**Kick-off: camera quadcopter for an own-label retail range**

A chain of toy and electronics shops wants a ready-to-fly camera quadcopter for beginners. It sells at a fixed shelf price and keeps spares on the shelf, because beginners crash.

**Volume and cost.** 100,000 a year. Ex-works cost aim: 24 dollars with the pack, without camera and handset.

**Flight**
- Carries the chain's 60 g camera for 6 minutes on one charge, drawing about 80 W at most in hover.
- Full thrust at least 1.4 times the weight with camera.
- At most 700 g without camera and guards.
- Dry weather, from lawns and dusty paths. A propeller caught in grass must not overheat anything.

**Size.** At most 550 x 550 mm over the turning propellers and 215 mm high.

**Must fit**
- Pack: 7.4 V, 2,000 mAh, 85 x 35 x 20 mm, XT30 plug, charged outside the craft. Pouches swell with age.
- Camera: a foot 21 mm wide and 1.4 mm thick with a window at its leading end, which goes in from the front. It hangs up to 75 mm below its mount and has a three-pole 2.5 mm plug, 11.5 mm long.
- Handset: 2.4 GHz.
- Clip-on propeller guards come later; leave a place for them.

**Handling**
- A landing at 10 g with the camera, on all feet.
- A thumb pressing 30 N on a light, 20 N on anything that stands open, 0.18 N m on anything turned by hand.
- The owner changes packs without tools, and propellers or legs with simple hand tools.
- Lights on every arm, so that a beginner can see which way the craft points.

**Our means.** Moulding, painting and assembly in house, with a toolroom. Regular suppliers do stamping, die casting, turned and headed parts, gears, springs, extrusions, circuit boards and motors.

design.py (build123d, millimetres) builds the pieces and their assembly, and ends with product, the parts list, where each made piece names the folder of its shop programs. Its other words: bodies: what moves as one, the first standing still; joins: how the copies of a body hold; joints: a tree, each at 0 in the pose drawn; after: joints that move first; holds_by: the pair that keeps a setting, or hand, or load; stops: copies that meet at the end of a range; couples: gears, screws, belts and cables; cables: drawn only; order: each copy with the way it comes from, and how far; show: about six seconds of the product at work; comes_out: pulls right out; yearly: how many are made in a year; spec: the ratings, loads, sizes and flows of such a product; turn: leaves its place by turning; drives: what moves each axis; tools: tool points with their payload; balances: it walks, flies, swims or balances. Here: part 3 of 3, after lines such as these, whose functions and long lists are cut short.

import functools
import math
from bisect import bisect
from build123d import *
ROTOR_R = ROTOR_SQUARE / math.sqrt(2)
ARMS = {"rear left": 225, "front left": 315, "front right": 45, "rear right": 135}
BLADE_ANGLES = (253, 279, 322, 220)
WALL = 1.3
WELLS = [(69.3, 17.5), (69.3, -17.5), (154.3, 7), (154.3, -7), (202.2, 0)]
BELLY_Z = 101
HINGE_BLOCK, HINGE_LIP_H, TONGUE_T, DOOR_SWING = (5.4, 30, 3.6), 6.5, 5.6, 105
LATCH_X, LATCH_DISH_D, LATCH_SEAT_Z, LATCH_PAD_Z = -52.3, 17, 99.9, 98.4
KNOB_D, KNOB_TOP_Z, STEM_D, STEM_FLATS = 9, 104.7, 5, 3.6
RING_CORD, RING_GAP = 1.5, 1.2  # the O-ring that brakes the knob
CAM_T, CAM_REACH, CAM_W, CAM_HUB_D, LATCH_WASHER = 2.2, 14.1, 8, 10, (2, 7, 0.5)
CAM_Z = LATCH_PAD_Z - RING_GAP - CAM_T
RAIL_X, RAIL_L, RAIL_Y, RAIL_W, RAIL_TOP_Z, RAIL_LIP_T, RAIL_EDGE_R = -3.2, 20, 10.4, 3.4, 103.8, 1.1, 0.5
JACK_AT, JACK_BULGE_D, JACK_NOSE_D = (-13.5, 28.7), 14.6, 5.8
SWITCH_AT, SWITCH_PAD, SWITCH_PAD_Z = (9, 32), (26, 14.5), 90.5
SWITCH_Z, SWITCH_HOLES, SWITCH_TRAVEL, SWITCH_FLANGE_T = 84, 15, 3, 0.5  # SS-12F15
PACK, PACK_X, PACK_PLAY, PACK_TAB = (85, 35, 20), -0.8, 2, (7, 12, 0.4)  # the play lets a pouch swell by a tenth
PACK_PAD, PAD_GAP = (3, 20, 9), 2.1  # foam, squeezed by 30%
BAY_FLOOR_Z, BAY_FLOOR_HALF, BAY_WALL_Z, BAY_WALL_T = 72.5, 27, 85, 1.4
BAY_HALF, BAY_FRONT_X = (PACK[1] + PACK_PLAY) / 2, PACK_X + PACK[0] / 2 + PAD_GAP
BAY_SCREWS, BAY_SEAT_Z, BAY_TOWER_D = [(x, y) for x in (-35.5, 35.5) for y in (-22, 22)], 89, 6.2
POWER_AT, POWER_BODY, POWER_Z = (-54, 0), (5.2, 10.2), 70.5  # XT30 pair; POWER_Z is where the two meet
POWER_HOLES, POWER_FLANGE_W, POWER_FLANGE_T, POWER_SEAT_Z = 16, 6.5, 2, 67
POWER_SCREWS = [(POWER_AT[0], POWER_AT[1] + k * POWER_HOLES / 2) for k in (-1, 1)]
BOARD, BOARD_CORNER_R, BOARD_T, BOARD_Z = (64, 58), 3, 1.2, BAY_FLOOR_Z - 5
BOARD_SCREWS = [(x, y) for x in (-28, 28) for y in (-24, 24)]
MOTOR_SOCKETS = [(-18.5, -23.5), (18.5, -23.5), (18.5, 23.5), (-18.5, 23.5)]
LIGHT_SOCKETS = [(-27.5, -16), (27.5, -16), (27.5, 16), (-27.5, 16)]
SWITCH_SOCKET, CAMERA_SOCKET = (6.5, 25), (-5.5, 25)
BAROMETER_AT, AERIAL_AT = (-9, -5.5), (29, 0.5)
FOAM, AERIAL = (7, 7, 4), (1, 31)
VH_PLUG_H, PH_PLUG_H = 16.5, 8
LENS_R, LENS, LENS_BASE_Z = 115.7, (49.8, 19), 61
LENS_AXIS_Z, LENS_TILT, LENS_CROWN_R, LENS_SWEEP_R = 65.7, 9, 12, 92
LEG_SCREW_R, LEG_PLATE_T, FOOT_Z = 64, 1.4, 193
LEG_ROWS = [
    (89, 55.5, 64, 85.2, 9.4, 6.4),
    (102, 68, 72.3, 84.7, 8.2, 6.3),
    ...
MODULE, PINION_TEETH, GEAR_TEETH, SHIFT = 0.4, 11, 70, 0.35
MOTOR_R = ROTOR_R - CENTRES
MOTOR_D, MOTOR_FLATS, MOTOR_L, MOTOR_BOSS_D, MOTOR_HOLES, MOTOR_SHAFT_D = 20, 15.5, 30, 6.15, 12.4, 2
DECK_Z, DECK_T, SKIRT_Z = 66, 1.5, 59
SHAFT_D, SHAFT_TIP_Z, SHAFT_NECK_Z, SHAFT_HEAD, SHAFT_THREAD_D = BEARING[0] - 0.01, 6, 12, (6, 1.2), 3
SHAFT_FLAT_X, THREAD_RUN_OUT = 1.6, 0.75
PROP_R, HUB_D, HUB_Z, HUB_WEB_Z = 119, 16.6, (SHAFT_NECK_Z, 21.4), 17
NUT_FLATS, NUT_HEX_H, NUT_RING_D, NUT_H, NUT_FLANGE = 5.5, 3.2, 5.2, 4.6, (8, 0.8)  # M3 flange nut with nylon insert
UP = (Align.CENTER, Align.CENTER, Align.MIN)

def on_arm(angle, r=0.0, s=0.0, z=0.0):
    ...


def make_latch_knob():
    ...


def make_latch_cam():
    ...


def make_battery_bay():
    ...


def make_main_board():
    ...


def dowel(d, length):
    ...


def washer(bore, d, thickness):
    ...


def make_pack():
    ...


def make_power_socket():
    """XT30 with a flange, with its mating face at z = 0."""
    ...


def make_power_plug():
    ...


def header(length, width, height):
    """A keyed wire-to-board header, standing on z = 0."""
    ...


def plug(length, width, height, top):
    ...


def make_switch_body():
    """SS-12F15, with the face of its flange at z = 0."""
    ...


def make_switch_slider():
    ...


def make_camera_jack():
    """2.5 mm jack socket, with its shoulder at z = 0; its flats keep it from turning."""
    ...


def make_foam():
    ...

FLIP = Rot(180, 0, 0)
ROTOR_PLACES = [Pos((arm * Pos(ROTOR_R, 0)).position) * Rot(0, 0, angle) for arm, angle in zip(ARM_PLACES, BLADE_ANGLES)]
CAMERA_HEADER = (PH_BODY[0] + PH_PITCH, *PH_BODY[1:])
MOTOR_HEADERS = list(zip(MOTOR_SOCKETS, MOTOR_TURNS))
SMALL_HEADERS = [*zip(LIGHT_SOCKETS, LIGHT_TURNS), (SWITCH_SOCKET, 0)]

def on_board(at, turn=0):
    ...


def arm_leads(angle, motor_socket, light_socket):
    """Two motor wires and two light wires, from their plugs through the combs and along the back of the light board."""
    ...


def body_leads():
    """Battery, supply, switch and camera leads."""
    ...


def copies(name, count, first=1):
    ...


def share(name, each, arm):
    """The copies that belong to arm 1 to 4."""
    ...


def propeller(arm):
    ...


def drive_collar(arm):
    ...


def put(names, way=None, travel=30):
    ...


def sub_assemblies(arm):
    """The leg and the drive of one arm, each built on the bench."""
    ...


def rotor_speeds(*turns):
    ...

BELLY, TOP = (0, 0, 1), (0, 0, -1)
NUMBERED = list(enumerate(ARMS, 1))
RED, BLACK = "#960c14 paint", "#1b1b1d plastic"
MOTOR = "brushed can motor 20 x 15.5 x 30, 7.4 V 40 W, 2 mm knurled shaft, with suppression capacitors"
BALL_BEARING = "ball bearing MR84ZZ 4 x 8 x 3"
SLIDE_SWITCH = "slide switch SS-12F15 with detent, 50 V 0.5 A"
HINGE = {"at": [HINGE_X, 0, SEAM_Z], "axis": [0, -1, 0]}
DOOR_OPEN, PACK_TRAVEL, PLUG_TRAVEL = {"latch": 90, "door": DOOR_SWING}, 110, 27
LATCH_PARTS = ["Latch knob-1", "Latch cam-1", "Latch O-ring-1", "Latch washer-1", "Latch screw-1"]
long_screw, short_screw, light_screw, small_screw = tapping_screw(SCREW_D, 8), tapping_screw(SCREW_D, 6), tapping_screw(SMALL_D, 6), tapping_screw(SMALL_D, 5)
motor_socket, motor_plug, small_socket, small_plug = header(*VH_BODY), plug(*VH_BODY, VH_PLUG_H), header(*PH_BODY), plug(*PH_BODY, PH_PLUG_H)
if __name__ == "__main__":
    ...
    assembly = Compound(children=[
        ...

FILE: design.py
        Pos(LATCH_X, 0) * make_latch_knob(),  # Latch knob-1
        Pos(LATCH_X, 0) * make_latch_cam(),  # Latch cam-1
        Pos(LATCH_X, 0, LATCH_PAD_Z - RING_GAP / 2) * Torus((STEM_D + RING_CORD) / 2, RING_CORD / 2),  # Latch O-ring-1
        Pos(LATCH_X, 0, CAM_Z - LATCH_WASHER[2]) * washer(*LATCH_WASHER),  # Latch washer-1
        Pos(LATCH_X, 0, CAM_Z - LATCH_WASHER[2]) * FLIP * small_screw,  # Latch screw-1
        Location() * make_battery_bay(),  # Battery bay-1
        *[Pos(*at, BAY_SEAT_Z - WALL) * FLIP * short_screw for at in BAY_SCREWS],  # Bay screw
        Pos(PACK_X, 0, BAY_FLOOR_Z) * make_pack(),  # Battery-1
        Pos(BAY_FRONT_X - PACK_PAD[0] / 2, 0, BAY_FLOOR_Z + 1) * Box(*PACK_PAD, align=UP),  # Battery pad-1
        Pos(*POWER_AT, POWER_Z) * make_power_socket(),  # Power socket-1
        *[Pos(*at, POWER_SEAT_Z - POWER_FLANGE_T) * FLIP * short_screw for at in POWER_SCREWS],  # Socket screw
        Pos(*POWER_AT, POWER_Z) * make_power_plug(),  # Power plug-1
        Pos(0, 0, BOARD_Z) * FLIP * make_main_board(),  # Main board-1
        *[on_board(at) * short_screw for at in BOARD_SCREWS],  # Board screw
        on_board(BAROMETER_AT) * make_foam(),  # Barometer foam-1
        on_board(AERIAL_AT) * dowel(*AERIAL),  # Aerial-1
        *[on_board(*place) * motor_socket for place in MOTOR_HEADERS],  # Motor socket
        *[on_board(*place) * motor_plug for place in MOTOR_HEADERS],  # Motor plug
        *[on_board(*place) * small_socket for place in SMALL_HEADERS],  # Lead socket
        *[on_board(*place) * small_plug for place in SMALL_HEADERS],  # Lead plug
        on_board(CAMERA_SOCKET) * header(*CAMERA_HEADER),  # Camera lead socket-1
        on_board(CAMERA_SOCKET) * plug(*CAMERA_HEADER, PH_PLUG_H),  # Camera lead plug-1
        Pos(*SWITCH_AT, SWITCH_Z) * make_switch_body(),  # Switch-1
        Pos(SWITCH_AT[0] + SWITCH_TRAVEL / 2, SWITCH_AT[1], SWITCH_Z) * make_switch_slider(),  # Switch slider-1
        *[Pos(SWITCH_AT[0] + k * SWITCH_HOLES / 2, SWITCH_AT[1], SWITCH_Z - SWITCH_FLANGE_T) * FLIP * small_screw for k in (-1, 1)],  # Switch screw
        Pos(*JACK_AT, BELLY_Z - WALL) * make_camera_jack(),  # Camera jack-1
    ])

product = {
    "name": "Camera quadcopter",
    "yearly": 100000,
    "balances": True,
    "pieces": {
        "Belly shell": {"folder": "belly_shell", "material": "ABS", "finish": RED},
        "Top shell": {"folder": "top_shell", "material": "ABS", "finish": RED},
        "Battery door": {"folder": "battery_door", "material": "ABS", "finish": RED},
        "Latch knob": {"folder": "latch_knob", "material": "ABS", "finish": BLACK},
        "Latch cam": {"folder": "latch_cam", "material": "acetal (POM)", "finish": BLACK},
        "Battery bay": {"folder": "battery_bay", "material": "ABS", "finish": BLACK},
        "Leg": {"folder": "leg", "material": "ABS", "finish": BLACK},
        "Leg cover": {"folder": "leg_cover", "material": "ABS", "finish": BLACK},
        "Lens": {"folder": "lens", "material": "PC", "finish": "clear"},
        "Drive frame": {"folder": "drive_frame", "material": "PA6-GF30", "finish": BLACK},
        "Main gear": {"folder": "main_gear", "material": "acetal (POM)", "finish": "white plastic"},
        "Pinion": {"folder": "pinion", "material": "brass C360", "finish": "brass"},
        "Rotor shaft": {"folder": "rotor_shaft", "material": "bolt steel 23MnB4", "finish": "blackened steel", "threads": [{"male": True, "d": 3, "pitch": 0.5, "from": [0, 0, SHAFT_TIP_Z], "to": [0, 0, SHAFT_NECK_Z - THREAD_RUN_OUT]}]},
        "Drive collar CW": {"folder": "drive_collar_cw", "material": "acetal (POM)", "finish": BLACK},
        "Drive collar CCW": {"folder": "drive_collar_ccw", "material": "acetal (POM)", "finish": BLACK},
        "Propeller CW": {"folder": "propeller_cw", "material": "PP", "finish": BLACK},
        "Propeller CCW": {"folder": "propeller_ccw", "material": "PP", "finish": BLACK},
        "Propeller cap": {"folder": "propeller_cap", "material": "ABS", "finish": BLACK},
        "Main board": {"folder": "main_board", "material": "FR4", "finish": "red plastic"},
        "Front light board": {"folder": "front_light_board", "material": "FR4", "finish": "white plastic"},
        "Rear light board": {"folder": "rear_light_board", "material": "FR4", "finish": "red plastic"},
        "Motor can": {"bought": MOTOR, "material": "steel", "finish": "zinc steel", "grams": 21, "threads": [{"male": False, "d": 2, "pitch": 0.4, "from": [0, k * MOTOR_HOLES / 2, 0], "to": [0, k * MOTOR_HOLES / 2, -4]} for k in (-1, 1)]},
        "Motor armature": {"bought": MOTOR, "material": "steel", "finish": "copper", "grams": 12},
        "Bearing outer ring": {"bought": BALL_BEARING, "material": "steel", "finish": "steel", "grams": 0.4},
        "Bearing inner ring": {"bought": BALL_BEARING, "material": "steel", "finish": "steel", "grams": 0.2},
        "Battery": {"bought": "lithium polymer pack 2S 7.4 V 2000 mAh 25C, 85 x 35 x 20, with protection, thermistor, balance socket and pull tab", "material": "plastic", "finish": "blue plastic", "grams": 110},
        "Power socket": {"bought": "XT30 panel-mount connector with two-hole flange, male, 15 A, 30 A peak", "material": "PA6", "finish": "yellow plastic", "grams": 1.3},
        "Power plug": {"bought": "XT30 connector, female, 15 A, 30 A peak", "material": "PA6", "finish": "yellow plastic", "grams": 1},
        "Motor socket": {"bought": "JST B2P-VH header, 10 A", "material": "PA6", "finish": "white plastic", "grams": 0.6},
        "Motor plug": {"bought": "JST VHR-2N plug, 10 A", "material": "PA6", "finish": "white plastic", "grams": 0.7},
        "Lead socket": {"bought": "JST B2B-PH header, 2 A", "material": "PA6", "finish": "white plastic", "grams": 0.15},
        "Lead plug": {"bought": "JST PHR-2 plug, 2 A", "material": "PA6", "finish": "white plastic", "grams": 0.15},
        "Camera lead socket": {"bought": "JST B3B-PH header, 2 A", "material": "PA6", "finish": "white plastic", "grams": 0.2},
        "Camera lead plug": {"bought": "JST PHR-3 plug, 2 A", "material": "PA6", "finish": "white plastic", "grams": 0.2},
        "Switch": {"bought": SLIDE_SWITCH, "material": "steel", "finish": "zinc steel", "grams": 0.9},
        "Switch slider": {"bought": SLIDE_SWITCH, "material": "PA6", "finish": BLACK, "grams": 0.1},
        "Camera jack": {"bought": "2.5 mm three-pole jack socket, 1 A", "material": "PA6", "finish": BLACK, "grams": 1},
        "Barometer foam": {"bought": "self-adhesive open-cell foam cap 7 x 7 x 4", "material": "foam", "finish": "dark grey foam", "grams": 0.02},
        "Battery pad": {"bought": "self-adhesive foam pad 20 x 9 x 3", "material": "foam", "finish": "dark grey foam", "grams": 0.05},
        "Aerial": {"bought": "insulated solid wire aerial, 31 mm quarter wave for 2.4 GHz", "material": "copper", "finish": "white plastic", "grams": 0.1},
        "Cross pin": {"bought": "ISO2338 1.5x12"},
        "Hinge pin": {"bought": "ISO2338 2x26"},
        "Lock nut": {"bought": "M3 flange nut with nylon insert, 5.5 across flats, flange 8", "material": "steel", "finish": "zinc steel", "grams": 0.6, "threads": [{"male": False, "d": 3, "pitch": 0.5, "from": [0, 0, NUT_FLANGE[1]], "to": [0, 0, NUT_H]}]},
        "Latch O-ring": {"bought": "ORING 5x1.5"},
        "Latch washer": {"bought": "flat washer 2 x 7 x 0.5", "material": "steel", "finish": "zinc steel", "grams": 0.14},
        "Motor screw": {"bought": "ISO7045 M2x4"},
        **{name: {"bought": "TAPPING 2x8"} for name in ("Shell screw", "Leg screw", "Hinge screw")},
        **{name: {"bought": "TAPPING 2x6"} for name in ("Frame screw", "Bay screw", "Board screw", "Socket screw")},
        **{name: {"bought": "TAPPING 1.7x5"} for name in ("Cover screw", "Latch screw", "Switch screw")},
        "Light screw": {"bought": "TAPPING 1.7x6"},
    },
    "bodies": {
        "frame": ["Belly shell-1", "Top shell-1"],
        **{f"rotor {name}": [*(f"{piece}-{arm}" for piece in ("Rotor shaft", "Main gear", "Cross pin", "Propeller cap", "Lock nut")), drive_collar(arm), propeller(arm), *share("Bearing inner ring", 2, arm)] for arm, name in NUMBERED},
        **{f"motor {name}": [f"Motor armature-{arm}", f"Pinion-{arm}"] for arm, name in NUMBERED},
        "door": ["Battery door-1"],
        "latch": LATCH_PARTS,
        "battery": ["Battery-1"],
        "plug": ["Power plug-1"],
        "slider": ["Switch slider-1"],
    },
    "joins": [
        *([f"{a}-{arm}", f"{b}-{arm}", how] for arm, _ in NUMBERED for a, b, how in (("Pinion", "Motor armature", "press"), ("Main gear", "Rotor shaft", "press"))),
        *([f"Cross pin-{arm}", drive_collar(arm), "press"] for arm, _ in NUMBERED),
        *([f"Propeller cap-{arm}", propeller(arm), "snap"] for arm, _ in NUMBERED),
        *([ring, f"Drive frame-{arm}", "press"] for arm, _ in NUMBERED for ring in share("Bearing outer ring", 2, arm)),
        # The shaft is a push fit in the inner rings, which turn with it and are held by their balls
        *([ring, f"Rotor shaft-{arm}", "press"] for arm, _ in NUMBERED for ring in share("Bearing inner ring", 2, arm)),
        *([fastener, f"Motor can-{arm}", "glue"] for arm, _ in NUMBERED for fastener in share("Motor screw", 2, arm)),  # thread locker
        *([socket, "Main board-1", "solder"] for socket in (*copies("Motor socket", 4), *copies("Lead socket", 5), "Camera lead socket-1", "Aerial-1")),
        *([f"{name} plug-{k}", f"{name} socket-{k}", "press"] for name, count in (("Motor", 4), ("Lead", 5), ("Camera lead", 1)) for k in range(1, count + 1)),
        ["Battery pad-1", "Battery bay-1", "glue"],
        ["Barometer foam-1", "Main board-1", "glue"],
    ],

    "joints": [
        *({"name": f"{kind} {name}", "type": "hinge", "on": "frame", "moves": f"{kind} {name}", "at": list(on_arm(ARMS[name], r, 0, DECK_Z).position), "axis": [0, 0, -1 if arm % 2 else 1]} for arm, name in NUMBERED for kind, r in (("rotor", ROTOR_R), ("motor", MOTOR_R))),
        {"name": "door", "type": "hinge", "on": "frame", "moves": "door", **HINGE, "range": [0, DOOR_SWING], "after": {"latch": 90}, "holds_by": "hand"},
        {"name": "latch", "type": "hinge", "on": "door", "moves": "latch", "at": [LATCH_X, 0, LATCH_SEAT_Z], "axis": [0, 0, 1], "range": [0, 90], "holds_by": ["Latch O-ring-1", "Battery door-1"]},
        {"name": "battery", "type": "slide", "on": "frame", "moves": "battery", "at": [PACK_X, 0, BAY_FLOOR_Z], "axis": [-1, 0, 0], "range": [0, PACK_TRAVEL], "comes_out": True, "after": {**DOOR_OPEN, "plug": PLUG_TRAVEL}},
        {"name": "plug", "type": "slide", "on": "battery", "moves": "plug", "at": [*POWER_AT, POWER_Z], "axis": [0, 0, 1], "range": [0, PLUG_TRAVEL], "comes_out": True, "after": DOOR_OPEN, "holds_by": ["Power plug-1", "Power socket-1"]},
        {"name": "switch", "type": "slide", "on": "frame", "moves": "slider", "at": [*SWITCH_AT, SWITCH_Z], "axis": [-1, 0, 0], "range": [0, SWITCH_TRAVEL], "holds_by": ["Switch slider-1", "Switch-1"]},
    ],
    "stops": [
        {"joint": "door", "at": DOOR_SWING, "between": ["Battery door-1", "Top shell-1"]},
        *({"joint": "latch", "at": at, "between": ["Latch cam-1", "Battery door-1"]} for at in (0, 90)),
        {"joint": "battery", "at": 0, "between": ["Battery-1", "Battery pad-1"]},
        {"joint": "plug", "at": 0, "between": ["Power plug-1", "Power socket-1"]},
        *({"joint": "switch", "at": at, "between": ["Switch slider-1", "Switch-1"]} for at in (0, SWITCH_TRAVEL)),
    ],
    "couples": [{"follows": f"motor {name}", "drive": f"rotor {name}", "ratio": -GEAR_TEETH / PINION_TEETH, "between": [f"Pinion-{arm}", f"Main gear-{arm}"]} for arm, name in NUMBERED],
    # 8.5 mN m at 29,000 rpm, through 70 : 11, gives 0.05 N m at 4,600 rpm.
    # A rotor lifts 1.7 N at 3,600 rpm and 0.027 N m in hover with the camera, and 2.7 N at 4,600 rpm and 0.044 N m.
    "drives": [{"joint": f"rotor {name}", "by": [f"Motor can-{arm}", f"Motor armature-{arm}"], "rated": 0.03, "peak": 0.05, "speed": 27600, "brake": False} for arm, name in NUMBERED],
    "tools": [{"on": "Belly shell-1", "at": [RAIL_X, 0, RAIL_TOP_Z], "payload_kg": 0.06}],
    # VBAT, 7.4 V, 10 A in hover and 20 A at most: pack with its protection, 16 AWG leads, XT30 pair, pads J1. Pulling the XT30 isolates the craft.
    #   Motors, 5 A each: low-side MOSFETs Q1 to Q4 (rated at 3 V on the gate) with flyback diodes, sockets J2 to J5, 22 AWG pairs along the arms.
    #   A blocked rotor would draw 19 A: U1 reads a shunt in each stage, and stops all four motors when one takes over 8 A for 0.1 s.
    #   The XT30 pair is rated at 15 A: U1 ends each burst by holding the four motors to 14.5 A together.
    # VSW, 7.4 V, 0.45 A: VBAT through resettable fuse F1 and the slide switch on J10. With the switch off the gates are pulled down and the rotors stop.
    #   Lights, 23 mA each, white in front and red at the rear: Q5, sockets J6 to J9, 28 AWG pairs. Camera, 0.3 A: J11, three wires to the jack.
    # +3V3, 60 mA: regulator U5 from VSW, for controller U1, gyro U2, barometer U3 and receiver U4 with its wire aerial.
    "cables": [*(wire for arm in zip(ARMS.values(), MOTOR_SOCKETS, LIGHT_SOCKETS) for wire in arm_leads(*arm)), *body_leads()],
    "order": [
        *(group for arm, _ in NUMBERED for group in sub_assemblies(arm)),
        {"group": "board", "steps": [put("Main board-1"), put([*copies("Motor socket", 4), *copies("Lead socket", 5), "Camera lead socket-1", "Aerial-1", "Barometer foam-1"], TOP, 15)]},
        # The pack goes in with its bay here; the owner slides it in last, through the door
        {"group": "bay", "steps": [put("Battery bay-1"), put("Battery pad-1", BELLY, 15), put("Power socket-1", TOP, 15), put("@board", TOP, 20), put([*copies("Board screw", 4), *copies("Socket screw", 2)], TOP, 25), put("Battery-1", (-1, 0, 0), PACK_TRAVEL), put("Power plug-1", BELLY, 20)]},
        {"group": "door", "steps": [put("Battery door-1"), put("Hinge pin-1", (0, 1, 0), 30)]},
        put("Belly shell-1"),
        put("Camera jack-1", TOP, 50),
        put(["Switch-1", "Switch slider-1"], TOP, 45),
        put(copies("Switch screw", 2), TOP, 40),
        put(copies("Lens", 4), TOP, 30),
        put([*copies("Front light board", 2), *copies("Rear light board", 2)], TOP, 15),
        put(copies("Light screw", 8), TOP, 15),
        *(put(f"@drive {arm}", TOP, 30) for arm, _ in NUMBERED),
        put(copies("Frame screw", 8), TOP, 40),
        put("@door", TOP, 30) | {"turn": {**HINGE, "angle": 90}},
        put("Latch knob-1", BELLY, 15),
        *(put(name, TOP, 50) for name in ("Latch O-ring-1", "Latch cam-1", "Latch washer-1", "Latch screw-1")),
        put("@bay", TOP, 40),
        put(copies("Bay screw", 4), TOP, 45),
        put([*copies("Motor plug", 4), *copies("Lead plug", 5), "Camera lead plug-1"], TOP, 20),
        put("Top shell-1", TOP, 60),
        put(copies("Shell screw", 4 * len(WELLS)), BELLY, 35),
        put(copies("Hinge screw", 2), TOP, 25),
        *(put(f"@leg {arm}", BELLY, 30) for arm, _ in NUMBERED),
        put(copies("Leg screw", 4), BELLY, 25),
        put([drive_collar(arm) for arm, _ in NUMBERED], TOP, 30),
        *(put(f"Cross pin-{arm}", Vector(1, 0, 0).rotate(Axis.Z, angle), 20) for arm, angle in enumerate(BLADE_ANGLES, 1)),
        put([propeller(arm) for arm, _ in NUMBERED], TOP, 25),
        put(copies("Lock nut", 4), TOP, 15),
        put(copies("Propeller cap", 4), TOP, 25),
    ],
    "show": [
        {"move": {"latch": 90}, "seconds": 0.4},
        {"move": {"door": 95}, "seconds": 0.6},
        {"move": {"door": 0}, "seconds": 0.6},
        {"move": {"latch": 0, "switch": SWITCH_TRAVEL}, "seconds": 0.4},
        {"light": True, "seconds": 0.3},
        {"move": rotor_speeds(4, 4, 4, 4), "seconds": 2, "steady": True},
        {"move": rotor_speeds(9, 7, 9, 7), "seconds": 1.7, "steady": True},
    ],
    # The mass is an estimate for the craft without camera and guards.
    "spec": {
        "grams": 585, "volts": 7.4, "watts": 80, "run_hours": 0.1,
        # a landing at 10 g with the camera, a finger on the open door, on its knob and on a lens, and a rotor's full thrust and torque
        "loads": [
            {"on": "Leg-3", "newtons": 17, "way": list(TOP), "at": list(on_arm(ARMS["front right"], LEG_ROWS[-1][2] + 3, 0, FOOT_Z - 0.3).position)},
            {"joint": "door", "newtons": 20},
            {"joint": "latch", "newton_metres": 0.18},
            {"on": "Lens-3", "newtons": 30, "way": list(TOP), "at": list(on_arm(ARMS["front right"], LENS_R, 0, LENS_AXIS_Z + LENS_CROWN_R).position)},
            {"on": "Lock nut-3", "newtons": 2.8, "way": list(TOP), "at": list((ROTOR_PLACES[2] * Pos(0, 0, HUB_Z[0])).position)},
            {"joint": "rotor front right", "newton_metres": 0.05},
        ],
    },
}
